**Clip-on light meter for a shutter-dial camera**

**Who and why**
- Owners of rangefinder cameras without a meter. They want the f-number for the speed already set on the camera.
- The meter clips on top, reads light from the subject and follows the shutter dial. Dealers also get a display stand.

**Must fit**
- Accessory shoe to ISO 518: slot 18.6 × 2.0 mm, 12.5 mm between the lips.
- Shutter dial: axis 30 mm right of the shoe's centre, top 2.0 mm below the shoe's floor. Its notch is 2.1 mm wide, 2 mm deep and 5.5 mm from the axis.
- Dial positions: B, then 1 s to 1/1000 s, 20° apart, clockwise. At B the notch lies 20° clockwise of the line pointing away from the shoe.

**Use**
- Light from EV 4 to EV 17 (film speed 100); field no wider than 35°.
- Times from 60 s to 1/1000 s, f/2 to f/16, film speeds 12 to 1600.
- F-number scale follows the camera's speed within a third of a stop.
- One finger takes a reading, with 3 N at most. The reading stays after release.
- No battery drain between readings; the user can check the battery, and change it without special tools.

**Limits**
- 85 × 42 mm in plan, 30 mm above the shoe's floor; 110 g with battery.
- The speed control withstands 0.15 N m against its stops.
- Pocket dust and hand sweat. It should look at home on a bright metal camera.
- A repairer can open and readjust it without breaking a cemented joint.
- Space of 12 × 4 mm on the front for a dealer's name.
- Stand footprint: 35 × 55 mm.

**Business**
- 10,000 a year; factory cost €40 or less, stand included.
- The maker is a camera-accessory factory with hand assembly at benches. It cannot build delicate electrical instruments, and has time for one adjustment session per meter.

# The design

**1. Sensing thirteen stops of light**

EV 4 to 17 is a light ratio of 2¹³, about 8,000:1. A selenium cell needs no battery, but its current follows the light in proportion. Nine stops on one scale would mean 512:1, which crowds the dim end of any needle scale. A cadmium sulphide cell with a gamma of 0.6 compresses this to 2^(9 × 0.6) = 42:1. I choose that cell and two overlapping ranges, EV 3–12 and EV 10–19.

A blade behind the lens changes the range. Its open hole is 3.4 mm and its pinhole 0.3 mm: (3.4/0.3)² = 128, or seven stops. The range knob turns 60° between detents, moves the blade 4.4 mm and selects that range's trimmers.

The 4 mm cell sits behind a lens of 8 mm focal length, so the field is 2 × atan(2/8) = 28°. A closed tunnel keeps out light from the scale window.

The factory cannot make movements, so I buy a 50 µA moving-coil unit. At 1.35 V, full scale needs 27 kΩ in all, of which the coil is 3.8 kΩ.

**2. Following the shutter dial**

The camera moves 20° per speed. A scale driven 1:1 would spread ten readings over 180°. At 17 mm radius that is 34 mm across, the whole body width. A 25-tooth pinion and a 50-tooth wheel halve the step to 10°. The readings then span 90° and 24 mm. With module 0.4 the gear centres are 0.4 × 75/2 = 15 mm apart.

Eighteen times, 120 s to 1/1000 s, take 17 × 20 = 340° of knob travel. The remaining 20° holds an 8° lug and a 12° stop block.

The coupling pin must clear the camera's dial while the foot slides in. The knob therefore lifts 2 mm. Beyond B a cross pin rides on a ledge and holds it up, with 0.5 mm under the coupling pin. At B it drops, and the coupling pin enters the notch by 1.5 mm. The ledge's end then stops the lowered knob at B.

**3. Fitting 85 mm**

The needle's pivot could stand clear of the dial, beside it. With the same needle and controls, that body would be about 90 mm long. I put the movement under the dial, 8 mm from its axis, and let the needle's tip show beside the dial. The body becomes 75 × 34 × 18 mm.

The needle's steps are uneven and the dial's are even. Engraved channels on the scale plate lead from one to the other.

**4. Holding the reading**

A sprung flap presses the 0.1 mm foil needle against the scale plate. The spring gives 0.11 N/mm × 2.5 mm = 0.28 N. The measuring slider first closes the contact, then a 40° ramp pushes the flap away. On release the flap grips before the contact opens. An electronic hold would need current between readings.

A second slider does the same through a fixed resistor, as the battery check. With both released, the circuit is open.

**5. The dial**

The time disc is clamped on the geared hub. The f-number disc rides on top under a spring washer, so it slips for film speed and then stays. A rivet in a slot gives it 90°, or nine stops.

**6. Shell and chassis**

The shell is 0.6 mm drawn brass, chrome plated, about 25 g. A zinc casting with a 1.2 mm wall would add about 13 g and use most of the mass reserve.

The cost aim decides the chassis. One ABS moulding forms the battery well, light tunnel, bearings and spring seats, which a pressed metal chassis would need as separate pieces. The aim also gives three identical wipers and two identical return springs.

The window, lens hood and name plate are cemented to the shell only, so the chassis opens without breaking cement.

**7. Making at 10,000 a year**

- **Pressed:** shell in C260 brass, pierced after drawing, with inside edge radii of two walls. Discs, scale and needle in aluminium; blade in steel; wipers and battery contact in phosphor bronze.
- **Moulded:** chassis, sliders, hood and name plate in ABS; slides and range rotor in acetal for sliding; detent lever in nylon; needle flap in glass-filled PBT; window in acrylic; stand in polystyrene. Walls stay thin and drafted, and the lens seat needs a side core.
- **Turned from C360 brass:** hub, coupling knob, centre screw, battery ring and cap.
- **Cast in zinc:** foot, range knob and pinion. The pinion's drafted hole is broached, leaving the knob's flats 0.05 mm of play.
- **Other:** hobbed brass wheel, cold-headed stud and rivet, coiled stainless springs, and an FR4 board.

**Bought:** movement, cell, lens, size 625 zinc-air battery, spring washer, screws, pins and inserts. The board's trimmers and resistors are bought too, but are not drawn.

**8. Assembly**

1. Press the battery ring and foot inserts into the chassis; cement the lens.
2. Pass the coupling knob, with its pins and spring, through its keyway. Add pinion, movement, knob screw, blade, clamp spring, rotor and detent.
3. Hook both slides into the board, screw it down and solder the leads.
4. Fit flap, needle and scale plate. Set the trimmers through the meter's own lens: the one adjustment session.
5. Set the dial gear in mesh, close the shell and drive its three screws.
6. Fit range knob, sliders and discs. Set the time disc at B and tighten the centre screw.
7. Fit battery, foot and cap.

**9. Check against the brief**

- **Shoe:** met; foot 18.2 × 1.9 mm, neck 11.6 mm.
- **Shutter dial:** the pin fits, but the lowered knob clears the camera's dial by only 0.2 mm. Tipping in the shoe's 0.1 mm of spare height takes 0.1 × 31/18 = 0.17 mm of that at the knob's rim. The knob must become shorter, and its pin stand out further.
- **Size:** met; 75.2 × 36.8 mm over screw head and lens hood, 27.3 mm above the shoe's floor.
- **Mass:** met by estimate, about 90 g.
- **Light range:** to be tested with real cells. **Field:** met, 28°.
- **Times:** met for every f-number up to f/16. The gearing reaches 120 s, but the f-number disc covers 30 s and longer at the middle film setting, and 1 s and longer at one end of its travel. The disc's edge reaches the index after 93 − 72 = 21° of turn; its last f/16 has by then left the window's first channel, after 245 − 225 = 20°. A covered time would thus need more than f/16 even at EV 3. I accept this to keep the f-numbers beside the window.
- **F-numbers and film speeds:** met in travel, with f/1.4 to f/16 in each range and nine stops of film speed. Ticks are engraved; figures must still be added.
- **Following within a third of a stop:** missed at worst. Gears lose 0.5°, flats 0.9° and the notch 0.5° at the dial, about 0.2 stop. The foot's 0.4 mm of side play in the shoe can add as much again if the foot shifts, 0.4 stop in all. If it twists, only the 16 mm of straight side between its rounded corners limits it: the knob moves 30 × 0.4/16 = 0.75 mm, which alone adds 0.4 stop. Before release the foot must be sprung against one side of the shoe, and the following measured on several cameras. The model still lacks both this foot spring and the dial's figures.
- **Finger force:** to be tested. The return spring reaches 0.26 N/mm × 5.8 mm = 1.5 N; with the flap and friction I estimate 2.2 N.
- **Reading stays:** to be tested. I estimate only 0.3 mm of stroke between contact closing and needle release. The board's wiper pads, not in the model yet, must be placed to keep that order at all tolerances.
- **No drain, battery check, battery change:** met; the circuit opens, and a coin turns the cap. A zinc-air cell still ages once unsealed, the price of its steady voltage.
- **0.15 N m at the stops:** to be tested. At the ledge, the worst place, 150/3.25 = 46 N over 1.7 × 1 mm gives 27 MPa, against about 40 MPa yield for ABS. But the round pin touches the ledge's flat end along a narrower strip, where line contact peaks near 210 MPa and will dent it by about 0.01 mm. If the test shows that dent growing, the end needs a metal face.
- **Dust and sweat:** to be tested; slider slots are covered, not sealed, and the discs are bare aluminium, which must be anodised.
- **Appearance:** met; satin chrome.
- **Repair:** opening is met; sliders and range knob pull off, then dial and shell unscrew. Readjusting isn't shown until the trimmers are drawn within reach.
- **Dealer's name:** met; 15 × 4.4 mm.
- **Stand:** met; 31.5 × 46 mm.
- **Bench work:** to be tried; the needle is cemented to the bought spindle in a jig. If that proves too delicate, the movement's supplier must fit it, and the board and flap must be reshaped to go in under it.
- **Cost:** not costed; pieces and bench time must still be priced. The single chassis moulding, shared small parts and trimmers instead of sorted cells serve it.
- **Board finish:** the wiper pads need hard gold, which the usual board process does not give there; they must be ordered specially.

design.py (build123d, millimetres) builds the pieces and their assembly, and ends with product, the parts list, where each made piece names the folder of its shop programs. Its other words: bodies: what moves as one, the first standing still; joins: how the copies of a body hold; joints: a tree, each at 0 in the pose drawn; after: joints that move first; holds_by: the pair that keeps a setting, or hand, or load; flexible: thin and springy; stops: copies that meet at the end of a range; loops: pins that close a linkage; couples: gears, screws, belts and cables; followers: pushed along until they touch; springs: their two ends; cables: drawn only; order: each copy with the way it comes from, and how far; show: about six seconds of the product at work; along: threaded on before the wire is fixed; yearly: how many are made in a year; spec: the ratings, loads, sizes and flows of such a product; turn: leaves its place by turning. Part 1 of 2:

FILE: design.py
"""Clip-on CdS exposure meter on its display stand."""
import math

from build123d import *


# Case. Heights count from the shell's top face and places from the dial's axis; -x faces the subject.
WIDTH, END_Y, END_R, CORNER_R, KNOB_Y, NOSE_R = 34, -49.5, 50, 4.5, 15, 10.5
SHELL_T, EDGE_R, FLOOR, BOTTOM, WALL, DRAFT = 0.6, 1.8, -16.5, -18, 1.1, 0.6
SCREW_X, SCREW_Z, SCREW_HEAD = 8.5, -11.2, 3
SCREW_D, SCREW_L, SCREW_HOLE, PILOT_D, PILOT_DEEP = 1.6, 4, 2.2, 1.3, 4.6
SHELL_Z, MARK_DEEP = FLOOR + 0.1, 0.2
WINDOW_W, WINDOW_IN, WINDOW_OUT, WINDOW_H, WINDOW_LAP, OPENING_LAP = 29.8, 17, 29.4, 1.2, 0.7, 0.55

# Calculator
DIAL_R, DISC_R, STOP_ANGLE, INDEX_ANGLE = 16.7, 12, 10, 72
TIME_Z, TIME_T, APERTURE_T, WASHER_H = 0.15, 0.6, 0.8, 0.3
APERTURE_Z = TIME_Z + TIME_T
WASHER_Z = APERTURE_Z + APERTURE_T
HUB_TOP, CENTRE_Z = APERTURE_Z - 0.1, WASHER_Z + WASHER_H
LOBE, PORT_ANGLES, PORT_R, PORT_SPAN = (93, 251), (112, 232, 352), (6.3, 10.5), 40
STUD_ANGLE, STUD_R, STUD_D, RIVET_R, RIVET_D, FILM_TURN = 52, 8.7, 1.6, 5.2, 1.2, 45
DIAL_TURN = (-5 * STOP_ANGLE, 12 * STOP_ANGLE)  # 120 s to 1/1000 s
CENTRE_D, CENTRE_H, CENTRE_ROUND, KEY_R, KEY_D, KEY_ANGLE = 6, 0.7, 0.4, 1.45, 0.8, 146
CENTRE_L, RELIEF, SHOULDER_D, SHOULDER_L = 4, 0.9, 4, APERTURE_T + WASHER_H
HUB_D, HUB_FLATS, HUB_JOURNAL, HUB_SEAT, HUB_FOOT, TIMING = 3.4, 2.8, 7.8, 4.5, -4.5, 4
MODULE, WHEEL_TEETH, PINION_TEETH, BACKLASH, WHEEL_Z, WHEEL_T = 0.4, 50, 25, 0.04, -0.9, 1
RATIO = WHEEL_TEETH / PINION_TEETH
SPEED_TURN = (-DIAL_TURN[1] * RATIO, -DIAL_TURN[0] * RATIO)
LUG_R, LUG_ANGLE = (6.6, 7.6), 8
BLOCK_ANGLE = 360 - SPEED_TURN[1] + SPEED_TURN[0] - LUG_ANGLE
FLANGE_Z, BOSS_TOP, SLEEVE_D, SLEEVE_END, SHELF_Z = -2.4, -4.4, 9, -10, -14.8

# Coupling knob
KNOB_D, KNOB_H, LIFT, OVERLIFT, PIN_R, PIN_OUT = 2 * NOSE_R, 5, 2, 0.3, 5.5, 1.7
SHAFT_D, SHAFT_FLATS, SHAFT_TOP, FLATS_L, SHAFT_PLAY, SPRING_BORE = 4.5, 3.2, -2.8, 7.6, 0.05, 8.9
LATCH_D, LATCH_L, LATCH_R, LEDGE_R, LEDGE_Z, KEYWAY_ANGLE = 1, 6, 4.2, 2.4, -11.5, -50
BULB = -STOP_ANGLE * RATIO
KNOB_AT, KNOB_Z, LATCH_Z = (0, KNOB_Y), BOTTOM - OVERLIFT, LEDGE_Z + LATCH_D / 2

# The needle's scale
SCALE_Z, SCALE_T, SCALE_R, SCALE_START = -2.5, 0.5, 17, 225
CHANNELS = (-35, -31, -26, -20, -12, -4, 6, 17, 30, 41)  # the needle's angle at EV 3 to 12 (dim) or 10 to 19 (bright); a good battery reaches the last

# Movement, needle lock and board
PIVOT, MOVEMENT_D, SPINDLE_D, TAG_X, ZERO_Y = (0, -8), 12, 0.8, 4.5, -4
NEEDLE_L, NEEDLE_T, NEEDLE_Z, SWEEP, VANE_R, VANE_ANGLE = 19, 0.1, -2.8, 84, 5.3, 116
AXLE_Y, AXLE_D, CLAMP_Z, CLAMP_T, CRADLE_X, TAIL_X, TAIL_Y, CLAMP_SPRING = -6.5, 1.6, -3.4, 1.2, 14.6, 11.5, -27, (0, -18.5)
TAIL_W, RAMP_ANGLE, SCALE_SCREWS = 1.8, 40, [(-14, -3), (14, -3)]
BOARD_Z, BOARD_T, BOARD_SCREWS, BOARD_END = -6.8, 0.8, [(14.2, -17), (-3, -46)], -5.3
BOARD_TOP = BOARD_Z + BOARD_T

# Sliders
STROKE, SLIDER_X, SLIDER_Y, SLIDER_H, SLIDER_GAP = 2.5, (-1.3, 13.1), (-48.5, -41.3), 3.6, 0.15
TEST_AT, TEST_SIZE = (-34, -6.8), (13.2, 9.8, 2.1)
STEM_AT, STEM_T, TEST_STEM_AT, TEST_STEM_T = (6.5, -45.1), 2, (-33.9, -3.05), 1.3
STEM_W, TONGUE_W, PRONG_W, BARB, STEM_PLAY = 5, 4, 1.1, 0.35, 0.1
SLIDE_X, SLIDE_Y, WEB_Z, KEEL_X, KEEL_Y, SPRING_X, SPRING_L = (8.2, 16.2), (-39.3, -30.5), -4, 8.8, (-37.9, -28.9), 15.1, 6.5
CLAW_X, CLAW_Y, CLAW_Z, CLAW_T, KEYHOLE, RUNNER_END = (8.35, 15.3), (KEEL_Y[1] - 2, KEEL_Y[1]), BOARD_Z - 0.1, 0.85, 5.2, -42.5
SEAT_Y, SLIDE_TOP = SLIDE_Y[1] + SPRING_L, -SHELL_T - 0.3
WIPER_X, WIPER_Y = 12.15, SLIDE_Y[0] + 0.2

# Contact leaves: thickness, width, flat root, slope, fitted height
WIPER, CONTACT, LEAF_R, LEAF_BACK, LEAF_TIP = (0.12, 5, 2.4, 20, 2), (0.2, 4, 4.2, 14, 2.5), 0.8, 45, 0.4
FINGER_W, PEG_D, PEGS = 0.8, 1, [(-1.3, 1.1), (1.3, 1.1)]

# Range switch and light path
RANGE_AT, RANGE_ANGLE, RANGE_TURN, RANGE_R = (-9.5, -41.3), 15, 60, 5.3
LENS_Y, LENS_Z, BEZEL_D, BEZEL_H, PLATE_AT, PLATE_SIZE = -17.5, -10.5, 9, 2.8, (-4.5, -5.5), (15, 5)
PLATE_PEGS, BEZEL_SEAT, TUNNEL_W = (-1.5, 5), 6, 5.2
RANGE_SHAFT, RANGE_FLATS, ROTOR_R, ROTOR_HUB, ROTOR_T, CRANK_R, CRANK_D = 3, 2.2, 5.4, 4.6, 1.4, 4.4, 1.6
ROTOR_TOP, ROTOR_STOP, ROTOR_WIPER = BOARD_Z - WIPER[4], 3.2, 4.1
ROTOR_SEAT = ROTOR_TOP - ROTOR_T - 0.1
CREST_ANGLE, CREST = 110, ((6.5, 0), (5.2, 18), (4.2, 36))  # radius and angle along each of its 35-degree ramps
LEVER_AT, LEVER_PIN, LEVER_T, LEVER_SEAT, LEVER_SWING = (-5.85, -33.75), 1.5, 1.3, (-5, 0.9), (-18, 1.2)
DETENT_AT, DETENT_Z = (LEVER_AT[0] + LEVER_SEAT[0], LEVER_AT[1] + LEVER_SEAT[1]), ROTOR_SEAT + LEVER_T / 2
LENS_D, LENS_X, FOCUS, CELL_D, LEAD_X, LEAD_PITCH, IRIS_D, PINHOLE_D = 4.5, -14.6, 7, 4, -4.6, 2.5, 3.4, 0.3
BLADE_X, BLADE_T, BLADE_Z = -13.6, 0.3, -14
BLADE_TRAVEL = 2 * CRANK_R * math.sin(math.radians(RANGE_TURN / 2))

# Battery (size 625, 16 x 6.2) and foot (ISO 518)
WELL_AT, BATTERY_D, BATTERY_H, RING_D, RING_H, CAP_THREAD, CAP_PITCH, CAP_H, CAP_FLANGE = (5.3, -35), 16, 6.2, 18.6, 3, 17, 0.5, 2.5, 0.8
COIN_SLOT, CONTACT_Y, WIRE_ANGLE, WIRE_R = (11, 2, 1), -44.4, -47, 11
WELL_ROOF, CONTACT_WAY = BOTTOM + CAP_H + BATTERY_H + 0.3, (CONTACT[1] + 1, 14.8)
FOOT_Y, FOOT_W, FOOT_T, FOOT_L, NECK_W, FOOT_H, FOOT_SCREW_X = -15, 18.2, 1.9, 19, 11.6, 5.5, 6
FOOT_BORE, INSERT_D, INSERT_L = (4.4, 2.4), 3, 3
VENT_D, AIR_ROOM, BEAM_X, BEAM_TOP = 1, (10, 0.3), 7, FLOOR + 6
FOOT_SCREWS = [(s * FOOT_SCREW_X, FOOT_Y) for s in (-1, 1)]

STAND_AT, STAND_SKEW, STAND_W, STAND_H = (-4.9, -49.3), -2, 31.5, 6.5
TOP = STAND_H + FOOT_H - BOTTOM
UP, DOWN = (Align.CENTER, Align.CENTER, Align.MIN), (Align.CENTER, Align.CENTER, Align.MAX)


def polar(r, angle, about=(0, 0)):
    return about[0] + r * math.cos(math.radians(angle)), about[1] + r * math.sin(math.radians(angle))


def level(z):
    return Plane.XY.offset(z)


def front(y, z, x=-WIDTH / 2):
    """A plane on the front wall, looking at the subject."""
    return Plane((x, y, z), x_dir=(0, -1, 0), z_dir=(-1, 0, 0))


def span(x0, x1, y0, y1, mode=Mode.ADD):
    with Locations(((x0 + x1) / 2, (y0 + y1) / 2)):
        Rectangle(abs(x1 - x0), abs(y1 - y0), mode=mode)


def rib(x0, x1, y0, y1, z0, z1, mode=Mode.ADD):
    """A block that narrows with its draft from z0 to z1."""
    with BuildPart() as block:
        with BuildSketch(level(z0)):
            span(x0, x1, y0, y1)
        extrude(amount=z1 - z0, taper=DRAFT)
    add(block.part, mode=mode)


def post(at, d, z0, z1, draft=DRAFT, mode=Mode.ADD):
    """A round of diameter d at z0 that narrows toward z1."""
    tip = d / 2 - abs(z1 - z0) * math.tan(math.radians(draft))
    with Locations(Plane((*at, z0), z_dir=(0, 0, z1 - z0))):
        if draft:
            Cone(d / 2, tip, abs(z1 - z0), align=UP, mode=mode)
        else:
            Cylinder(d / 2, abs(z1 - z0), align=UP, mode=mode)


def hole(at, d, z0, z1, draft=0):
    post(at, d, z0, z1, draft, Mode.SUBTRACT)


def side_hole(d, x):
    """A bore on the optical axis, from the front as far as x."""
    with Locations(front(LENS_Y, LENS_Z, x)):
        Cylinder(d / 2, x + WIDTH / 2, align=UP, mode=Mode.SUBTRACT)


def spring_seat(x, y, z, d):
    """A pocket, open upward, for the end of a spring that comes from -y."""
    with Locations(Plane((x, y, z), z_dir=(0, -1, 0), x_dir=(1, 0, 0))):
        Cylinder(d / 2, 2, align=UP, mode=Mode.SUBTRACT)
        Box(d + 1.5, 2, 2, align=(Align.CENTER, Align.MIN, Align.MIN), mode=Mode.SUBTRACT)


def spigot(x, y, z, length):
    """Guides a spring that leaves toward +y."""
    with Locations(Plane((x, y, z), x_dir=(1, 0, 0), z_dir=(0, 1, 0))):
        Cone(0.8, 0.7, length, align=UP)


def sector(r0, r1, a0, a1, about=(0, 0), corner=0):
    with BuildSketch() as s:
        with BuildLine():
            inner, outer = (CenterArc(about, r, a0, a1 - a0) for r in (r0, r1))
            Line(inner @ 0, outer @ 0)
            Line(inner @ 1, outer @ 1)
        make_face()
        if corner:
            fillet(s.vertices(), corner)
    return s.sketch


def two_flats(d, across):
    with BuildSketch() as s:
        Rectangle(2 * d, across)
        Circle(d / 2, mode=Mode.INTERSECT)
    return s.sketch


def turned(*points):
    """Revolves a profile of (radius, z) about the z axis."""
    with BuildPart() as body:
        with BuildSketch(Plane.XZ):
            Polygon(*points, align=None)
        revolve(axis=Axis.Z)
    add(body.part)


def gear(teeth):
    """Involute teeth of 20 degrees, one of them on +x."""
    pitch, pressure = MODULE * teeth / 2, math.radians(20)
    base, root, tip = pitch * math.cos(pressure), pitch - 1.25 * MODULE, pitch + MODULE
    involute = lambda a: math.tan(a) - a
    half = lambda r: math.degrees((math.pi * MODULE - 2 * BACKLASH) / (4 * pitch) + involute(pressure) - involute(math.acos(min(base / r, 1))))
    with BuildSketch() as s:
        with BuildLine():
            for a in (360 * k / teeth for k in range(teeth)):
                for side in (-1, 1):
                    ThreePointArc(*(polar(r, a + side * half(r)) for r in (root, pitch, tip)))
                CenterArc((0, 0), tip, a - half(tip), 2 * half(tip))
                CenterArc((0, 0), root, a + half(root), 360 / teeth - 2 * half(root))
        make_face()
    return s.sketch


def engrave(ticks, z):
    """V-grooves of 90 degrees, each from one point to another."""
    with BuildPart() as grooves:
        for a, b in ticks:
            with BuildSketch(level(z) * Location((Vector(a) + Vector(b)) / 2, (180, 0, -math.degrees(math.atan2(b[1] - a[1], b[0] - a[0]))))):
                SlotCenterToCenter(math.dist(a, b), 2 * MARK_DEEP)
        extrude(amount=0.9 * MARK_DEEP, taper=45)
    add(grooves.part, mode=Mode.SUBTRACT)


def radial(r0, r1, first, count, step):
    return [(polar(r0, first + step * k), polar(r1, first + step * k)) for k in range(count)]


# Rings of ticks: inner and outer radius, first angle, count and step
TIME_TICKS = [(14.6, 16.1, INDEX_ANGLE - DIAL_TURN[1], 18, STOP_ANGLE)]
TIME_TICKS += [(r, 10.3, PORT_ANGLES[0] + k * STOP_ANGLE / 3, 36, STOP_ANGLE) for k, r in enumerate((8.6, 9.6, 9.6))]  # film speeds
APERTURE_TICKS = [(15.4, 16.3, SCALE_START - 12 * STOP_ANGLE, 15, STOP_ANGLE), (10.9, 11.6, PORT_ANGLES[0], 3, 120)]
STOP_LINES = radial(WINDOW_IN - 1, WINDOW_IN + OPENING_LAP, SCALE_START, len(CHANNELS), STOP_ANGLE)
SCALE_TICKS = STOP_LINES + [(edge, polar(SCALE_R - 0.5, a - 90, PIVOT)) for (_, edge), a in zip(STOP_LINES, CHANNELS)]
SCALE_TICKS += [tuple(polar(r, -90 - SWEEP / 2, PIVOT) for r in (SCALE_R - 2, SCALE_R - 0.5))]
WIRE_AT = polar(WIRE_R, WIRE_ANGLE, WELL_AT)
END_TILT = math.degrees(math.asin(SCREW_X / END_R))
SCREW_PLANES = [Plane((*polar(END_R, a, (0, END_Y + END_R)), SCREW_Z), x_dir=(0, 0, 1), z_dir=(*polar(1, a), 0)) for a in (270 - END_TILT, 270 + END_TILT)]
SCREW_PLANES += [Plane((0, KNOB_Y + NOSE_R, SCREW_Z), x_dir=(0, 0, 1), z_dir=(0, 1, 0))]


def plan(inset=0):
    """The case from above: an arched end, straight sides, and a nose over the coupling knob."""
    half, nose = WIDTH / 2 - inset, NOSE_R - inset
    lean = math.degrees(math.asin((half - nose) / KNOB_Y))
    corner = END_Y + END_R - math.sqrt((END_R - inset) ** 2 - half**2)
    with BuildSketch() as s:
        with BuildLine():
            ThreePointArc((-half, corner), (0, END_Y + inset), (half, corner))
            tip = CenterArc((0, KNOB_Y), nose, lean, 180 - 2 * lean)
            right, left = CenterArc((0, 0), half, 0, lean), CenterArc((0, 0), half, 180 - lean, lean)
            for a, b in (((half, corner), right @ 0), (right @ 1, tip @ 0), (tip @ 1, left @ 0), (left @ 1, (-half, corner))):
                Line(a, b)
        make_face()
        fillet(s.vertices().group_by(Axis.Y)[0], CORNER_R - inset)
    return s.sketch


def window_plan(inset=0):
    with BuildSketch() as s:
        span(inset - WINDOW_W / 2, WINDOW_W / 2 - inset, -2 * WINDOW_OUT, 0)
        Circle(WINDOW_OUT - inset, mode=Mode.INTERSECT)
        Circle(WINDOW_IN + inset, mode=Mode.SUBTRACT)
        fillet(s.vertices(), 1.6 - inset)
    return s.sketch


def cup(inset):
    """The shell's outer form (inset 0) or the room in it."""
    with BuildPart() as body:
        extrude(level(SHELL_Z) * plan(inset), amount=-SHELL_Z - inset)
        fillet(body.edges().group_by(Axis.Z)[-1], EDGE_R - inset)
    return body.part


def shell_marks():
    """The dial's index, the two range dots and the slider's arrow."""
    with BuildPart() as marks:
        with BuildSketch():
            add(sector(18, 19.8, INDEX_ANGLE - 3.5, INDEX_ANGLE + 3.5))
            with Locations(*(polar(6.5, a, RANGE_AT) for a in (RANGE_ANGLE, RANGE_ANGLE + RANGE_TURN))):
                Circle(1.1)
            with Locations((10.2, -32.5)):
                Polygon((0, 2.2), (-1.6, 0), (-0.35, 0), (-0.35, -4), (0.35, -4), (0.35, 0), (1.6, 0), align=None)
        extrude(amount=-MARK_DEEP)
    return marks.part


def shell_openings():
    """What is pierced in the top, and in the front wall (y and z). The slots' far ends stop the sliders."""
    with BuildSketch() as top:
        add(window_plan(OPENING_LAP))
        Circle(HUB_JOURNAL / 2 + 0.1)
        with Locations(RANGE_AT):
            Circle(RANGE_SHAFT / 2 + 0.3)
        with Locations((STEM_AT[0], STEM_AT[1] + STROKE / 2 - 0.1)):
            RectangleRounded(STEM_W + 0.5, STEM_T + STROKE + 0.2, 0.2)
    with BuildSketch() as side:
        with Locations((LENS_Y, LENS_Z)):
            Circle(BEZEL_SEAT / 2 + 0.1)
        with Locations((TEST_STEM_AT[0] + STROKE / 2 - 0.1, TEST_STEM_AT[1])):
            RectangleRounded(STEM_W + STROKE + 0.2, TEST_STEM_T + 0.5, 0.2)
        with Locations(*((PLATE_AT[0] - u, PLATE_AT[1]) for u in PLATE_PEGS)):
            Circle(0.85)
    return top.sketch, side.sketch


def make_shell():
    top, side = shell_openings()
    with BuildPart() as shell:
        add(cup(0))
        add(cup(SHELL_T), mode=Mode.SUBTRACT)
        add(shell_marks(), mode=Mode.SUBTRACT)
        extrude(top, amount=2 * SHELL_T, both=True, mode=Mode.SUBTRACT)
        extrude(Plane.YZ.offset(-WIDTH / 2) * side, amount=2 * SHELL_T, both=True, mode=Mode.SUBTRACT)
        with Locations(*SCREW_PLANES):
            CounterSinkHole(SCREW_HOLE / 2, SCREW_HEAD / 2, 2 * SHELL_T, 90)
    return shell.part

def make_base(drilled=True):
    """The chassis."""
    tunnel = LENS_Y - TUNNEL_W / 2, LENS_Y + TUNNEL_W / 2
    with BuildPart() as base:
        extrude(level(BOTTOM) * plan(0.05), amount=FLOOR - BOTTOM)
        fillet(base.edges().group_by(Axis.Z)[0], 0.6)
        extrude(level(FLOOR) * plan(SHELL_T + 0.1), amount=BOARD_Z - FLOOR, taper=DRAFT)
        extrude(level(BOARD_Z) * Rot(Y=180) * plan(SHELL_T + 0.2 + WALL), amount=BOARD_Z - FLOOR, taper=DRAFT, mode=Mode.SUBTRACT)

        # Pads for the shell screws; the left one stops the rotor
        with BuildSketch(level(FLOOR)):
            span(-12.6, BOARD_SCREWS[1][0], END_Y, RANGE_AT[1] - ROTOR_STOP + 0.08)
            span(SCREW_X - 2.7, SCREW_X + 1.8, END_Y, WELL_AT[1] - 6)
            span(-2.2, 2.2, KNOB_Y + SLEEVE_D / 2 + 0.5, KNOB_Y + NOSE_R)
            add(plan(SHELL_T + 0.6), mode=Mode.INTERSECT)
        extrude(amount=ROTOR_TOP - 0.1 - FLOOR, taper=DRAFT)

        # Two beams carry the foot's load to the well, the tunnel and the nose
        with BuildSketch(level(FLOOR)):
            for x, y in ((-BEAM_X, RANGE_AT[1]), (BEAM_X + 0.2, WELL_AT[1])):
                span(x - 0.65, x + 0.65, y, KNOB_Y + NOSE_R)
            add(plan(SHELL_T + 0.6), mode=Mode.INTERSECT)
        extrude(amount=BEAM_TOP - FLOOR, taper=DRAFT)

        # Battery well, rotor socket, the detent's pivot and spring seat, and the movement's collar
        post(WELL_AT, RING_D + 2.2, FLOOR, BOTTOM + RING_H + WALL, 2)
        post(WELL_AT, BATTERY_D + 3, FLOOR, BOARD_Z, 1)
        rib(13, 15.5, WELL_AT[1] - 4.5, WELL_AT[1] + 4.5, FLOOR, BOARD_Z)
        post(RANGE_AT, ROTOR_HUB + 2.3, FLOOR, ROTOR_SEAT)
        post(LEVER_AT, 4, FLOOR, ROTOR_SEAT)
        post(LEVER_AT, LEVER_PIN, ROTOR_SEAT, BOARD_Z - 0.7, 0)
        x, y = DETENT_AT[0], DETENT_AT[1] + SPRING_L
        rib(x - 2, x + 2, y - 1.3, y + 1.3, FLOOR, DETENT_Z + 1.2)
        spring_seat(x, y, DETENT_Z, DETENT_SPRING[0] + 0.3)
        post(PIVOT, MOVEMENT_D + 2.3, FLOOR, FLOOR + 3)

        # Lens seat and light tunnel; the blade's rail and staggered guides, two of them beside its fork
        with BuildSketch(level(FLOOR)):
            Polygon(*((x, LENS_Y + y) for x, y in ((-15.8, -4.2), (BLADE_X - 0.25, -2.5), (BLADE_X - 0.25, 2.5), (-15.8, 4.2))), align=None)
        extrude(amount=BOARD_Z - FLOOR, taper=DRAFT)
        side_hole(LENS_D + 0.1, LENS_X)
        side_hole(IRIS_D + 0.4, BLADE_X)
        rib(BLADE_X + 0.25, LEAD_X + 2.1, tunnel[0] - WALL, tunnel[1] + WALL, FLOOR, BOARD_Z)
        rib(BLADE_X - 0.2, LEAD_X + 0.8, *tunnel, BOARD_Z, BLADE_Z - 0.1, Mode.SUBTRACT)
        rib(-15.5, BLADE_X + 0.8, -37.5, -12, FLOOR, BLADE_Z - 0.1)
        rib(-15.5, BLADE_X - 0.25, -38.1, -36, FLOOR, LENS_Z - 0.3)
        rib(BLADE_X + 0.25, BLADE_X + 1.7, -42.8, -39.2, FLOOR, BLADE_Z + 1)
        rib(BLADE_X + 0.25, BLADE_X + 1.7, -33, -30, FLOOR, LENS_Z - 0.3)

        # Two ribs locate the foot, which bears on inserts in two bosses
        for s, at in zip((-1, 1), FOOT_SCREWS):
            rib(-FOOT_L / 2 + 0.5, FOOT_L / 2 - 0.5, FOOT_Y + s * (NECK_W / 2 - 0.05), FOOT_Y + s * (NECK_W / 2 + WALL), BOTTOM, BOTTOM - 0.6)
            post(at, 2 * INSERT_D, FLOOR, BOTTOM + INSERT_L + 2)
            hole(at, INSERT_D, BOTTOM, BOTTOM + INSERT_L + 1, DRAFT)

        # Room for the slides' claws; spring seats, clamp cradles and screw bosses
        for x0, x1 in ((-WIDTH / 2, -14.1), (7.1, 9.6), (14.1, WIDTH / 2)):
            rib(x0, x1, CLAW_Y[0] - 0.3, CLAW_Y[1] + STROKE + (0.4 if abs(x1) > 14 else 2), BOARD_Z, CLAW_Z - CLAW_T - 0.3, Mode.SUBTRACT)
        for s in (-1, 1):
            rib(s * 13.85, s * 16.2, SEAT_Y - 1.3, SEAT_Y + 1.3, FLOOR, SCALE_Z)
            spring_seat(s * SPRING_X, SEAT_Y, CLAMP_Z, RETURN_SPRING[0] + 0.3)
            rib(s * CRADLE_X, s * 16.2, AXLE_Y - 2.3, SCALE_SCREWS[0][1], FLOOR, SCALE_Z)
        with BuildSketch(Plane.YZ):
            with Locations((AXLE_Y, CLAMP_Z + 1)):
                SlotCenterToCenter(2, AXLE_D + 0.2, rotation=90)
        extrude(amount=WIDTH, both=True, mode=Mode.SUBTRACT)
        for places, z in ((SCALE_SCREWS, SCALE_Z), (BOARD_SCREWS, BOARD_Z)):
            for at in places:
                post(at, 3.8, FLOOR, z)
                hole(at, 1.35, z, z - 4.3, 0.8)
        post(CLAMP_SPRING, 3, FLOOR, CLAMP_Z - CLAMP_T - SPRING_L)
        post(CLAMP_SPRING, 1.5, FLOOR, CLAMP_Z - CLAMP_T - SPRING_L + 1.5, 0)

        # Dial post, knob bearing and its stop
        post((0, 0), 3.2, FLOOR, HUB_FOOT - 0.05)
        post((0, 0), 1.85, HUB_FOOT - 1, HUB_FOOT + 1.8, 0)
        post(KNOB_AT, SLEEVE_D + 2.8, FLOOR, BOSS_TOP)
        rib(-BEAM_X, BEAM_X, KNOB_Y - 3, KNOB_Y + 3, FLOOR, BEAM_TOP)
        rib(-0.6, 0.6, 0, KNOB_Y - SLEEVE_D / 2 - 0.5, FLOOR, SCREW_Z)
        rib(-1.2, 1.2, KNOB_Y + SLEEVE_D / 2 + 0.5, KNOB_Y + LUG_R[1] + 1, FLOOR, BOSS_TOP)
        rib(-2.6, 2.6, KNOB_Y + LUG_R[1] + 0.15, KNOB_Y + LUG_R[1] + 1.65, FLOOR, FLANGE_Z)
        with BuildSketch(level(BOSS_TOP)):
            add(sector(LUG_R[0], LUG_R[1] + 0.8, 90 - BLOCK_ANGLE / 2, 90 + BLOCK_ANGLE / 2, KNOB_AT))
        extrude(amount=FLANGE_Z - BOSS_TOP)

        # The knob's bore, with a keyway that lets the latch pin in, and the ledge, whose end stops the lowered knob at B
        hole(KNOB_AT, SLEEVE_D + 0.2, BOSS_TOP, SHELF_Z + WALL, 1)
        hole(KNOB_AT, SPRING_BORE, BOTTOM, SHELF_Z, DRAFT)
        with BuildSketch(level(SHELF_Z) * Location(KNOB_AT, KEYWAY_ANGLE)):
            Circle(SHAFT_D / 2 + 0.1)
            span(0, LATCH_R + 0.12, -LATCH_D / 2 - 0.1, LATCH_D / 2 + 0.1)
        extrude(amount=WALL, mode=Mode.SUBTRACT)
        with BuildSketch(level(SHELF_Z + WALL)):
            add(sector(LEDGE_R, SLEEVE_D / 2 + 0.5, BULB, SPEED_TURN[1] + 5, KNOB_AT))
            with Locations(Location(KNOB_AT, BULB)):  # the end lies flat along the pin
                Rectangle(2 * SLEEVE_D, LATCH_D, mode=Mode.SUBTRACT)
        extrude(amount=LEDGE_Z - SHELF_Z - WALL)

        # The well's roof stops a battery that is pushed in before it overbends the contact
        hole(WELL_AT, BATTERY_D + 0.6, BOTTOM + RING_H, WELL_ROOF, 1)
        with BuildSketch(level(BOARD_Z) * Location(WELL_AT)):
            Rectangle(*CONTACT_WAY)
        extrude(amount=WELL_ROOF - BOARD_Z, taper=DRAFT, mode=Mode.SUBTRACT)
        hole(WELL_AT, RING_D - 0.04, BOTTOM, BOTTOM + RING_H, DRAFT)
        with BuildSketch(level(BOARD_Z) * Location(WELL_AT, WIRE_ANGLE)):  # way for the plus lead
            span(BATTERY_D / 2 - 0.5, WIRE_R + 0.5, -1.1, 1.1)
        extrude(amount=FLOOR - BOARD_Z, taper=DRAFT, mode=Mode.SUBTRACT)
        with Locations((WELL_AT[0], CONTACT_Y, BOARD_Z)):  # the board clamps the contact's root in this seat
            Box(CONTACT[1] + 0.2, CONTACT[2], CONTACT[0], align=DOWN, mode=Mode.SUBTRACT)
        hole(RANGE_AT, ROTOR_HUB + 0.2, ROTOR_SEAT, FLOOR, DRAFT)
        hole(PIVOT, MOVEMENT_D + 0.2, FLOOR + 3, FLOOR)
        hole((0, ZERO_Y), 2.4, FLOOR, BOTTOM)
        if drilled:
            with Locations(*(p.offset(-PILOT_DEEP) for p in SCREW_PLANES)):
                Cylinder(PILOT_D / 2, PILOT_DEEP, align=UP, mode=Mode.SUBTRACT)
                Cone(0, PILOT_D / 2, 0.3 * PILOT_D, align=DOWN, mode=Mode.SUBTRACT)
    return base.part


def make_window():
    rim = 0.7
    with BuildPart() as window:
        extrude(level(rim) * window_plan(0.45), amount=WINDOW_H, taper=15)
        with Locations((0, 30, rim)):  # the bevel toward the sliders
            Cone(30 + WINDOW_OUT, 54, WINDOW_H - rim, align=UP, mode=Mode.INTERSECT)
        extrude(window_plan(), amount=rim)
        extrude(window_plan(WINDOW_LAP), amount=-SHELL_T)
    return window.part


def make_scale():
    """Engraved lines lead from the needle's tip to the window's inner edge, where they stand one stop apart and turn toward the dial's ticks."""
    with BuildPart() as plate:
        with BuildSketch() as s:
            with Locations(PIVOT):
                Circle(SCALE_R)
            span(-16, 16, -WINDOW_OUT, -0.8, Mode.INTERSECT)
            Circle(11.5, mode=Mode.SUBTRACT)
            fillet(s.vertices(), 0.8)
            with Locations(*SCALE_SCREWS):
                Circle(0.9, mode=Mode.SUBTRACT)
        extrude(amount=SCALE_T)
        engrave(SCALE_TICKS, SCALE_T)
    return plate.part


def make_time_disc():
    """Its flats leave it TIMING degrees each way, over half a tooth of the wheel: it is set to the index at B, then clamped by the centre screw's shoulder."""
    across = HUB_D * math.sin(math.asin(HUB_FLATS / HUB_D) + math.radians(TIMING))
    with BuildPart() as disc:
        with BuildSketch():
            Circle(DIAL_R)
            add(two_flats(HUB_D + 0.1, across), mode=Mode.SUBTRACT)
            SlotArc(Edge.make_circle(RIVET_R, start_angle=STUD_ANGLE - FILM_TURN + 1, end_angle=STUD_ANGLE + FILM_TURN - 1), RIVET_D + 0.2, mode=Mode.SUBTRACT)
        extrude(amount=TIME_T)
        engrave([tick for ring in TIME_TICKS for tick in radial(*ring)], TIME_T)
    return disc.part


def make_aperture_disc():
    with BuildPart() as disc:
        with BuildSketch() as s:
            Circle(DISC_R)
            add(sector(DISC_R - 1, DIAL_R, *LOBE))
            fillet([v for v in s.vertices() if abs(v.Y) > 1], 0.8)
            Circle(SHOULDER_D / 2 + 0.06, mode=Mode.SUBTRACT)
            for a in PORT_ANGLES:
                add(sector(*PORT_R, a - PORT_SPAN / 2, a + PORT_SPAN / 2, corner=0.4), mode=Mode.SUBTRACT)
            for r, d in ((STUD_R, STUD_D), (RIVET_R, RIVET_D)):
                with Locations(polar(r, STUD_ANGLE)):
                    Circle(d / 2 - 0.03, mode=Mode.SUBTRACT)
        extrude(amount=APERTURE_T)
        engrave([tick for ring in APERTURE_TICKS for tick in radial(*ring)], APERTURE_T)
    return disc.part


def make_stud():  # driven in by a knurled shank, drawn plain
    with BuildPart() as stud:
        turned((0, -0.75), (STUD_D / 2, -0.75), (STUD_D / 2, 0), (1.7, 0), (1.7, 0.5), (1, 0.5), (1, 1.1), (0, 1.1))
        fillet([e for e in stud.edges().filter_by(GeomType.CIRCLE) if e.arc_center.Z > 1 or e.arc_center.Z > 0.4 and e.radius > 1.5], 0.3)
    return stud.part


def make_stop_rivet():  # driven in by a knurled shank, drawn plain
    with BuildPart() as rivet:
        turned((0, -1.3), (RIVET_D / 2, -1.3), (RIVET_D / 2, 0), (1.15, 0), (1.15, 0.45), (0, 0.45))
        fillet(rivet.edges().group_by(Axis.Z)[-1], 0.2)
    return rivet.part


def make_centre_screw():
    """Its shoulder clamps the time disc and carries the aperture disc."""
    with BuildPart() as screw:
        turned((0, -CENTRE_L), (0.75, -CENTRE_L), (1, 0.25 - CENTRE_L), (1, -SHOULDER_L - RELIEF), (0.75, -SHOULDER_L - RELIEF), (0.75, 0), (CENTRE_D / 2, 0), (CENTRE_D / 2, CENTRE_H), (0, CENTRE_H))
        post((0, 0), SHOULDER_D, 0, -SHOULDER_L, 0)
        fillet(screw.edges().group_by(Axis.Z)[-1], CENTRE_ROUND)
        for s in (-1, 1):
            hole((s * KEY_R, 0), KEY_D, CENTRE_H, 0)
    return screw.part


def make_wave_washer():
    """A single bow, pressed flatter by the centre screw."""
    thick = 0.15
    wave = lambda r: Edge.make_spline([(*polar(r, a), (WASHER_H - thick) / 2 * (1 + math.cos(math.radians(2 * a)))) for a in range(0, 360, 10)], periodic=True)
    with BuildPart() as washer:
        extrude(Face.make_surface_from_curves(wave(SHOULDER_D / 2 + 0.1), wave(CENTRE_D / 2 - 0.1)), amount=thick, dir=(0, 0, 1))
    return washer.part


def make_dial_hub():
    seat, journal = HUB_SEAT / 2, HUB_JOURNAL / 2
    with BuildPart() as hub:
        turned((1, HUB_FOOT), (seat - 0.3, HUB_FOOT), (seat, HUB_FOOT + 0.3), (seat, WHEEL_Z), (journal, WHEEL_Z), (journal, TIME_Z), (1, TIME_Z))  # the seat's knurl is drawn plain
        extrude(level(TIME_Z) * two_flats(HUB_D, HUB_FLATS), amount=HUB_TOP - TIME_Z)
        hole((0, 0), 2, HUB_TOP, HUB_FOOT)
    return hub.part


def make_dial_wheel():
    with BuildPart() as wheel:
        extrude(gear(WHEEL_TEETH), amount=WHEEL_T)
        hole((0, 0), HUB_SEAT - 0.06, 0, WHEEL_T)
    return wheel.part


def make_pinion(broached=True):
    """The knob's flats slide in a broached hole."""
    lug = 90 - (BLOCK_ANGLE + LUG_ANGLE) / 2 - SPEED_TURN[1]
    with BuildPart() as pinion:
        extrude(level(FLANGE_Z) * Rot(Z=-90) * gear(PINION_TEETH), amount=WHEEL_Z - FLANGE_Z)
        with BuildSketch(level(BOSS_TOP)):
            Circle(5.6)
            for r, wide in ((LUG_R[0] - 0.3, 50), (LUG_R[1], LUG_ANGLE)):
                add(sector(4, r, lug - wide / 2, lug + wide / 2))
        extrude(amount=FLANGE_Z - BOSS_TOP, taper=1)
        post((0, 0), SLEEVE_D, BOSS_TOP, SLEEVE_END, 1)
        hole((0, 0), 5, WHEEL_Z, SHAFT_TOP - LIFT, 2)
        play, draft = (SHAFT_PLAY, 0) if broached else (-0.1, 1.5)
        extrude(level(SLEEVE_END) * two_flats(SHAFT_D + play, SHAFT_FLATS + play), amount=SHAFT_TOP - LIFT - SLEEVE_END, taper=draft, mode=Mode.SUBTRACT)
    return pinion.part


def make_coupling_knob():
    rim, shaft, top = KNOB_D / 2, SHAFT_D / 2, SHAFT_TOP - KNOB_Z
    with BuildPart() as knob:
        turned((0, -KNOB_H), (rim - 0.5, -KNOB_H), (rim, 0.5 - KNOB_H), (rim, -0.5), (rim - 0.5, 0), (shaft, 0), (shaft, top - FLATS_L), (0, top - FLATS_L))  # the rim's knurl is drawn plain
        extrude(level(top) * two_flats(SHAFT_D, SHAFT_FLATS), amount=-FLATS_L)
        hole((0, 0), 2, top, top - 5)
        hole((0, 0), 1.6, top, top - 6.2)
        hole((0, PIN_R), 1.98, 0, -KNOB_H)
        with Locations((0, 0, LATCH_Z - KNOB_Z)):
            Cylinder(LATCH_D / 2, SHAFT_D, rotation=(0, 90, 0), mode=Mode.SUBTRACT)
    return knob.part


def make_latch_pin():
    with BuildPart() as pin:
        post((0, 0), LATCH_D, 0, -LATCH_L, 0)
        chamfer(pin.edges().filter_by(GeomType.CIRCLE), 0.1)
        hole((0, 0), LATCH_D - 0.4, 0, -LATCH_L)
        Box(LATCH_D, 0.1, LATCH_L, align=(Align.MAX, Align.CENTER, Align.MAX), mode=Mode.SUBTRACT)
    return pin.part


def leaf_slope(t, width, root, angle, height):
    """The length of a contact leaf's sloping arm, and how far its crest lies from its root end."""
    a, r = math.radians(angle), LEAF_R + t / 2
    arm = (height - t - 2 * r * (1 - math.cos(a))) / math.sin(a)
    return arm, root + 2 * r * math.sin(a) + arm * math.cos(a)


def leaf(t, width, root, angle, height):
    with BuildPart() as strip:
        with BuildLine(Plane.YZ):
            flat = Line((0, t / 2), (root, t / 2))
            knee = JernArc(flat @ 1, flat % 1, LEAF_R + t / 2, angle)
            arm = Line(knee @ 1, knee @ 1 + (knee % 1) * leaf_slope(t, width, root, angle, height)[0])
            crest = JernArc(arm @ 1, arm % 1, LEAF_R + t / 2, -LEAF_BACK)
            Line(crest @ 1, crest @ 1 + (crest % 1) * LEAF_TIP)
        with BuildSketch(Plane.XZ):
            span(-width / 2, width / 2, 0, t)
        sweep()
    return strip.part


def make_wiper():
    with BuildPart() as wiper:
        add(leaf(*WIPER))
        with BuildSketch():
            with Locations((0, WIPER[2] - 0.2)):
                RectangleRounded(WIPER[1] - 2 * FINGER_W, 10, 0.2, align=(Align.CENTER, Align.MIN))
            with Locations(*PEGS):
                Circle(PEG_D / 2 + 0.05)
        extrude(amount=3, mode=Mode.SUBTRACT)
    return wiper.part


def make_battery_contact():
    return leaf(*CONTACT)


ROTOR_WIPER_AT = Location((0, ROTOR_WIPER, ROTOR_TOP), 180)


def slide_wiper_at(side):
    return Location((side * WIPER_X, WIPER_Y, WEB_Z), (0, 180, 0))


def wiper_pegs(place, staked):
    head, high = 2, 0.4
    with BuildPart() as pegs:
        for at in PEGS:
            post(at, PEG_D, 0, WIPER[0] + (0 if staked else high * (head / PEG_D) ** 2), 0)
            if staked:
                post(at, head, WIPER[0], WIPER[0] + high, 0)
    add(place * pegs.part)

def slide(side, staked):
    """A sledge on two runners, with a keel, a spring spigot and a nose whose ramp opens the clamp fully before the stroke ends.
    Two claws under the board hold it down against its wiper and the clamp."""
    (x0, x1), (y0, y1), heel, ramp = (side * x for x in SLIDE_X), SLIDE_Y, TAIL_Y - STROKE + 0.1, 1.8
    with BuildPart() as body:
        for z in (WEB_Z, WEB_Z + 1.2):
            rib(x0, x1, y0, y1, CLAMP_Z, z)
        for runner in ((x0, x0 + side * 1.2, y0, KEEL_Y[1]), (x1 - side * 1.3, x1, RUNNER_END, y1)):
            for z in (CLAMP_Z + 1, BOARD_TOP + 0.05):
                rib(*runner, CLAMP_Z, z)
        with BuildSketch(level(BOARD_TOP + 0.05)):
            with Locations((side * KEEL_X, sum(KEEL_Y) / 2)):
                SlotOverall(KEEL_Y[1] - KEEL_Y[0], 1, rotation=90)
        extrude(amount=-BOARD_T)
        with BuildSketch(Plane.XZ.offset(-CLAW_Y[1])):
            for x in CLAW_X:
                span(side * x, side * (x + CLAW_T), CLAW_Z - CLAW_T, WEB_Z - 0.7)
                span(side * (x - CLAW_T - 0.1), side * x, CLAW_Z - CLAW_T, CLAW_Z)
        extrude(amount=CLAW_Y[1] - CLAW_Y[0])
        with BuildSketch(Plane.YZ.offset(side * TAIL_X)):
            Polygon((y1 - 3, WEB_Z), (heel, WEB_Z), (heel + ramp, WEB_Z + ramp * math.tan(math.radians(RAMP_ANGLE))), (heel + ramp, -1.3), (y1 - 3, -1.3), align=None)
        extrude(amount=TAIL_W / 2, both=True)
        spigot(side * SPRING_X, y1 - 0.5, CLAMP_Z, 4)
        wiper_pegs(slide_wiper_at(side), staked)
    return body.part


def make_measuring_slide(staked=True):
    (x, y), end = STEM_AT, STEM_AT[1] + 2.1
    with BuildPart() as body:
        add(slide(1, staked))
        for z in (WEB_Z, WEB_Z + 1.2):
            rib(x - 1, x + 4, end - 0.7, SLIDE_Y[0] + 2, CLAMP_Z, z)
        rib(SLIDE_X[0], SLIDE_X[0] + 1.2, end - 0.5, SLIDE_Y[0] + 1, CLAMP_Z, BOARD_TOP + 0.05)
        for z in (WEB_Z, SLIDE_TOP):
            rib(x - 3.2, x + 3.2, y - 2.1, end, CLAMP_Z, z)
        with Locations((x, y, 0)):
            Box(TONGUE_W + STEM_PLAY, STEM_T + STEM_PLAY, -WEB_Z, align=DOWN, mode=Mode.SUBTRACT)
    return body.part


def make_test_slide(staked=True):
    """The slider's tongue lies in a notch in each runner, and under a bridge between them."""
    (y, z), wide = TEST_STEM_AT, TONGUE_W + STEM_PLAY
    with BuildPart() as body:
        add(slide(-1, staked))
        with Locations((-TAIL_X, y, CLAMP_Z)):
            Box(TAIL_W, wide + 2.4, -1.3 - CLAMP_Z, align=UP)
        with Locations((-TAIL_X, y, z)):
            Box(WIDTH, wide, TEST_STEM_T + STEM_PLAY, mode=Mode.SUBTRACT)
        with BuildSketch(level(z)):
            span(1.3 - SLIDE_X[1], -1.2 - SLIDE_X[0], y - wide / 2, y + wide / 2)
        extrude(amount=WEB_Z - z, mode=Mode.SUBTRACT)
    return body.part


def stem(thick, shoulder, catch, slit):
    """A slider's forked snap, from z = 0 down. Its shoulders seat on the slide, and the sloped backs of its barbs let it be pulled off again."""
    half, tip = TONGUE_W / 2, catch - 1.4
    prong = [(STEM_W / 2, 0), (STEM_W / 2, shoulder), (half, shoulder), (half, catch), (half + BARB, catch - 0.2), (half + BARB, catch - 0.4), (half - 0.3, tip), (half - PRONG_W, tip), (half - PRONG_W, slit)]
    with BuildPart() as fork:
        with BuildSketch(Plane.XZ):
            Polygon(*prong, *((-x, z) for x, z in reversed(prong)), align=None)
        extrude(amount=thick / 2, both=True)
        chamfer(fork.edges().group_by(Axis.Z)[0].filter_by(Axis.X), 0.25)
    return fork.part


def make_measuring_slider():
    (x0, x1), (y0, y1), ceiling = SLIDER_X, SLIDER_Y, SLIDER_H - 1.3
    with BuildPart() as slider:
        with BuildSketch(level(SLIDER_GAP)) as s:
            Polygon((x0, y0 - 0.2), (x1, y0 + 0.3), (x1, y1 - 0.2), (x0, y1 + 0.3), align=None)
            fillet(s.vertices(), 1.4)
        extrude(amount=SLIDER_H, taper=2)
        fillet(slider.edges().group_by(Axis.Z)[-1], 0.7)
        split(bisect_by=Plane((x0, y0 - 0.2, 1.2), z_dir=(-0.035, -0.85, 0.5)), keep=Keep.BOTTOM)  # thumb facet
        rib(x0 + 1.3, x1 - 1.3, y0 + 1.6, y1 - 1.3, SLIDER_GAP, ceiling, Mode.SUBTRACT)
        add(Pos(*STEM_AT, ceiling) * stem(STEM_T, SLIDE_TOP - ceiling, WEB_Z - ceiling, -0.5))
    return slider.part


TEST_BACK, TEST_ROOT = WIDTH / 2 + SLIDER_GAP, (TEST_AT[0] - TEST_STEM_AT[0], TEST_STEM_AT[1] - TEST_AT[1])


def make_test_slider():
    with BuildPart() as slider:
        with BuildSketch():
            Rectangle(*TEST_SIZE[:2])
        extrude(amount=TEST_SIZE[2], taper=1)
        chamfer(slider.edges().group_by(Axis.Z)[-1], 1.1)
        add(Pos(*TEST_ROOT) * stem(TEST_STEM_T, SLIDE_X[1] - TEST_BACK, SLIDE_X[0] - TEST_BACK, -4))
    return slider.part


def make_clamp():
    with BuildPart() as clamp:
        with BuildSketch(level(CLAMP_Z)):
            with Locations(PIVOT):
                Circle(NEEDLE_L + 0.8)
            span(-TAIL_X - TAIL_W / 2, TAIL_X + TAIL_W / 2, 2 * TAIL_Y, AXLE_Y + 1.1, Mode.INTERSECT)
            span(0.2 - CRADLE_X, CRADLE_X - 0.2, AXLE_Y - 1.1, AXLE_Y + 1.1)
            for s in (-1, 1):
                span(s * (TAIL_X - 1.5), s * (TAIL_X + TAIL_W / 2), TAIL_Y - 0.5, AXLE_Y)
            with Locations(PIVOT):
                Circle(VANE_R + 0.6, mode=Mode.SUBTRACT)
        extrude(amount=-CLAMP_T)
        extrude(level(CLAMP_Z) * sector(12.5, 13.5, 222, 318, PIVOT), amount=NEEDLE_Z - CLAMP_Z)
        for s in (-1, 1):
            with Locations((s * (CRADLE_X - 0.3), AXLE_Y, CLAMP_Z)):
                Cylinder(AXLE_D / 2, 3, rotation=(0, 90, 0))
            with Locations((s * TAIL_X, TAIL_Y, CLAMP_Z)):
                Cylinder(0.5, TAIL_W, rotation=(0, 90, 0))
        post(CLAMP_SPRING, 1.5, CLAMP_Z - CLAMP_T, CLAMP_Z - CLAMP_T - 1.2, 0)
    return clamp.part


def make_needle():
    """A foil pointer, which the clamp bends to the scale plate with next to no load on the pivots. The vane behind the spindle balances it."""
    upper = [(NEEDLE_L, 0.2), (2.6, 0.3), (0.4, 1.6), polar(VANE_R, 180 - VANE_ANGLE / 2)]
    with BuildPart() as needle:
        with BuildSketch() as s:
            with BuildLine():
                Polyline(*[(x, -y) for x, y in reversed(upper)], *upper)
                CenterArc((0, 0), VANE_R, 180 - VANE_ANGLE / 2, VANE_ANGLE)
            make_face()
            fillet(s.vertices(), 0.15)
            Circle(SPINDLE_D / 2 + 0.02, mode=Mode.SUBTRACT)
        extrude(amount=NEEDLE_T)
    return needle.part


def make_movement():
    """The fixed part of the core-magnet movement, about its spindle: ring, bridge, stops, tags and zero screw."""
    deck = BOARD_Z - 1.5
    with BuildPart() as movement:
        post((0, 0), MOVEMENT_D, FLOOR, deck, 0)
        hole((0, 0), SPINDLE_D + 0.06, deck, FLOOR + 1)
        for s in (-1, 1):
            post((s * TAG_X, 0), 0.6, deck, BOARD_TOP + 0.4, 0)
            post(polar(3, 90 + s * (SWEEP / 2 + math.degrees(math.asin(0.6 / 3)))), 0.6, deck, deck + 1, 0)
        post((0, ZERO_Y - PIVOT[1]), 2, FLOOR, BOTTOM + 0.2, 0)
        with Locations((0, ZERO_Y - PIVOT[1], BOTTOM + 0.2)):
            Box(2, 0.4, 1, mode=Mode.SUBTRACT)
    return movement.part


def make_coil_spindle():
    """The movement's turning part, with its balance arm."""
    with BuildPart() as spindle:
        post((0, 0), SPINDLE_D, FLOOR + 1, NEEDLE_Z + 0.3, 0)
        post((0, 0), 1.8, NEEDLE_Z - 0.6, NEEDLE_Z, 0)
        with Locations((-1.5, 0, BOARD_Z - 1)):
            Box(5, 0.6, 0.6)
    return spindle.part


def make_range_knob():
    """Its pointer lies on +x."""
    z0, z1, z2, teeth, step = 0.15, 1.2, 1.8, 7, 13
    with BuildPart() as knob:
        with BuildSketch(level(z0)):
            Circle(RANGE_R)
            first = 180 - step * (teeth - 1) / 2
            tips = [polar(r, first + step * k + da) for k in range(teeth) for r, da in ((5.5, -5.5), (6.2, -1.5), (6.2, 1.5), (5.5, 5.5))]
            Polygon((0, 0), *tips, align=None)
        extrude(amount=z1 - z0)
        post((0, 0), 9.5, z1, z2, 3)
        chamfer(knob.edges().group_by(Axis.Z)[-1], 0.3)
        with BuildSketch(level(z2)):
            Polygon((4.2, 0), (1.9, 1.15), (1.9, -1.15), align=None)
        extrude(amount=-MARK_DEEP, mode=Mode.SUBTRACT)
        post((0, 0), RANGE_SHAFT + 0.26, z0, ROTOR_TOP, 0.8)
        extrude(level(ROTOR_TOP) * two_flats(RANGE_SHAFT, RANGE_FLATS), amount=-3)
    return knob.part


def make_rotor(staked=True):
    """Drawn midway between its two positions, where the detent lever tops its crest. The knob's shaft crushes four ribs in its socket."""
    under = ROTOR_TOP - ROTOR_T
    with BuildPart() as rotor:
        with BuildSketch(level(under)) as s:
            Circle(ROTOR_R)
            for a in (270 - RANGE_TURN / 2, 270 + RANGE_TURN / 2):  # stop faces
                with Locations(Location(polar(ROTOR_STOP, a), a)):
                    Rectangle(5, 12, align=(Align.MIN, Align.CENTER), mode=Mode.SUBTRACT)
            span(-6, 6, -6, -2.7, Mode.SUBTRACT)
            add(sector(ROTOR_STOP - 0.1, 6, 225, 315), mode=Mode.SUBTRACT)
            add(sector(CREST[-1][0], 6, CREST_ANGLE - 50, CREST_ANGLE + 50), mode=Mode.SUBTRACT)
            with BuildLine():
                ramps = [ThreePointArc(*(polar(r, CREST_ANGLE + side * a) for r, a in CREST)) for side in (-1, 1)]
                Polyline(ramps[0] @ 1, (0, 0), ramps[1] @ 1)
            make_face()
            fillet(s.vertices().sort_by(Axis.Y)[-1], 0.3)
        extrude(amount=ROTOR_T)
        post((0, 0), ROTOR_HUB, under, under - 1.6, 0)
        post((-CRANK_R, 0), CRANK_D, under, under - 2.6, 0)
        extrude(level(ROTOR_TOP) * sector(4.5, ROTOR_R, 5, 40), amount=BOARD_Z - 0.15 - ROTOR_TOP)  # skid under the board
        with BuildSketch(level(ROTOR_TOP).rotated((0, 0, RANGE_ANGLE + RANGE_TURN / 2))):
            add(two_flats(RANGE_SHAFT - 0.04, RANGE_FLATS - 0.04))
            if not staked:
                with GridLocations(1, RANGE_FLATS + 0.3, 2, 2):
                    Circle(0.3, mode=Mode.SUBTRACT)
        extrude(amount=-4, mode=Mode.SUBTRACT)
        wiper_pegs(ROTOR_WIPER_AT, staked)
    return rotor.part


def make_detent_lever():
    """Its nose presses on a ramp of the rotor's crest, and so drives the rotor to the nearer stop. The board keeps it on its pivot."""
    (x, y), hub = LEVER_SEAT, LEVER_PIN / 2 + 0.9
    with BuildPart() as lever:
        with BuildSketch() as s:
            Polygon((-4.92, -3.5), (-4.9, -1.9), (-1.4, 0), (0, 0), (0, hub - 0.1), (x + 1.4, y), (x - 1.4, y), (-6.6, -2.4), align=None)
            fillet(s.vertices().sort_by(Axis.Y)[0], 0.35)
        extrude(amount=LEVER_T)
        post((0, 0), 2 * hub, 0, BOARD_Z - 0.2 - ROTOR_SEAT)
        hole((0, 0), LEVER_PIN + 0.2, 0, BOARD_Z - ROTOR_SEAT)
        spigot(x, y, LEVER_T / 2, 1.5)
    return lever.part


def make_blade():
    """The attenuator, about its open hole: its pinhole passes seven stops less."""
    crank, low, high = RANGE_AT[1] + BLADE_TRAVEL / 2 - LENS_Y, BLADE_Z - LENS_Z, BOARD_Z - 0.1 - LENS_Z
    with BuildPart() as blade:
        with BuildSketch() as s:
            span(crank - 1.9, 0, low, -0.2)
            span(-9, BLADE_TRAVEL + 4, low, high)
            span(crank - CRANK_D / 2 - 0.1, crank + CRANK_D / 2 + 0.1, low + 0.9, 0, Mode.SUBTRACT)
            fillet(s.vertices(), 0.2)
            Circle(IRIS_D / 2, mode=Mode.SUBTRACT)
            with Locations((BLADE_TRAVEL, 0)):
                Circle(PINHOLE_D / 2, mode=Mode.SUBTRACT)
        extrude(amount=BLADE_T)
    return blade.part


def make_bezel():
    """A hood for the lens in the base. It ends flush with the shell's inside, and lifts off with the shell."""
    with BuildPart() as bezel:
        post((0, 0), BEZEL_D, 0, BEZEL_H, 12)
        fillet(bezel.edges().group_by(Axis.Z)[-1], 1.7)
        post((0, 0), BEZEL_SEAT, 0, -SHELL_T, 0)
        hole((0, 0), LENS_D + 0.1, BEZEL_H, -SHELL_T, 2)
    return bezel.part


def make_lens():
    with BuildPart() as lens:
        with BuildSketch(Plane.XZ):
            with BuildLine():
                TangentArc((0, 1.5), (LENS_D / 2, 0.85), tangent=(1, 0))
                Polyline((LENS_D / 2, 0.85), (LENS_D / 2, 0), (0, 0), (0, 1.5))
            make_face()
        revolve(axis=Axis.Z)
    return lens.part


def make_photocell():
    back = LENS_X + FOCUS - LEAD_X
    with BuildPart() as cell:
        post((0, 0), CELL_D, 0, -2, 0)
        for s in (-1, 1):
            post((s * LEAD_PITCH / 2, 0), 0.5, -2, back - 0.3, 0)
            with Locations(Plane((s * LEAD_PITCH / 2, 0, back), x_dir=(1, 0, 0), z_dir=(0, 1, 0))):
                Cylinder(0.22, BOARD_TOP + 0.4 - LENS_Z, align=UP)
    return cell.part


def make_front_plate():
    (length, high), pad = PLATE_SIZE, 0.25
    with BuildPart() as plate:
        with BuildSketch(Plane.XZ):
            with BuildLine():
                ThreePointArc((-length / 2, pad + 1), (0, pad + 1.6), (length / 2, pad + 1))
                Polyline((length / 2, pad + 1), (length / 2, pad), (-length / 2, pad), (-length / 2, pad + 1))
            make_face()
        extrude(amount=high / 2, both=True)
        chamfer([e for e in plate.edges().filter_by(GeomType.CIRCLE)], 0.3)
        rib(PLATE_PEGS[0] - 1.5, length / 2, -high / 2, high / 2, pad, 0)
        for u in PLATE_PEGS:
            post((u, 0), 1.5, 0, -SHELL_T, 0)
    return plate.part


def make_board():
    """The slides' claws go in through keyholes beyond the end of their stroke."""
    end = KEEL_Y[1] + KEYHOLE + 0.4
    with BuildPart() as board:
        with BuildSketch() as s:
            add(plan(SHELL_T + 0.2))
            span(-WIDTH, WIDTH, BOARD_END, WIDTH, Mode.SUBTRACT)
            for side in (-1, 1):
                span(side * 13.6, side * WIDTH, SEAT_Y - 1.8, SEAT_Y + 1.8, Mode.SUBTRACT)
                span(side * 13.6, side * WIDTH, AXLE_Y - 2.8, 0, Mode.SUBTRACT)
                span(side * (CLAW_X[1] - 0.15), side * WIDTH, CLAW_Y[0] - 0.6, SEAT_Y, Mode.SUBTRACT)
                span(side * (KEEL_X - 1.7), side * (KEEL_X + 0.6), CLAW_Y[0] + KEYHOLE - 0.4, end, Mode.SUBTRACT)
            fillet([v for v in s.vertices() if v.Y > SLIDE_Y[0]], 0.5)
            with Locations((0, BOARD_END)):
                SlotCenterToCenter(2 * (BOARD_END - PIVOT[1]), 2.6, rotation=90, mode=Mode.SUBTRACT)
            with Locations(*((side * KEEL_X, (KEEL_Y[0] + end - 0.5) / 2) for side in (-1, 1))):
                SlotOverall(end - 0.5 - KEEL_Y[0], 1.2, rotation=90, mode=Mode.SUBTRACT)
            for at, d in BOARD_HOLES + LEAD_HOLES:
                with Locations(at):
                    Circle(d / 2, mode=Mode.SUBTRACT)
        extrude(amount=BOARD_T)
    return board.part


BOARD_HOLES = [(RANGE_AT, RANGE_SHAFT + 0.5), (CLAMP_SPRING, 3), *((at, 1.8) for at in BOARD_SCREWS)]
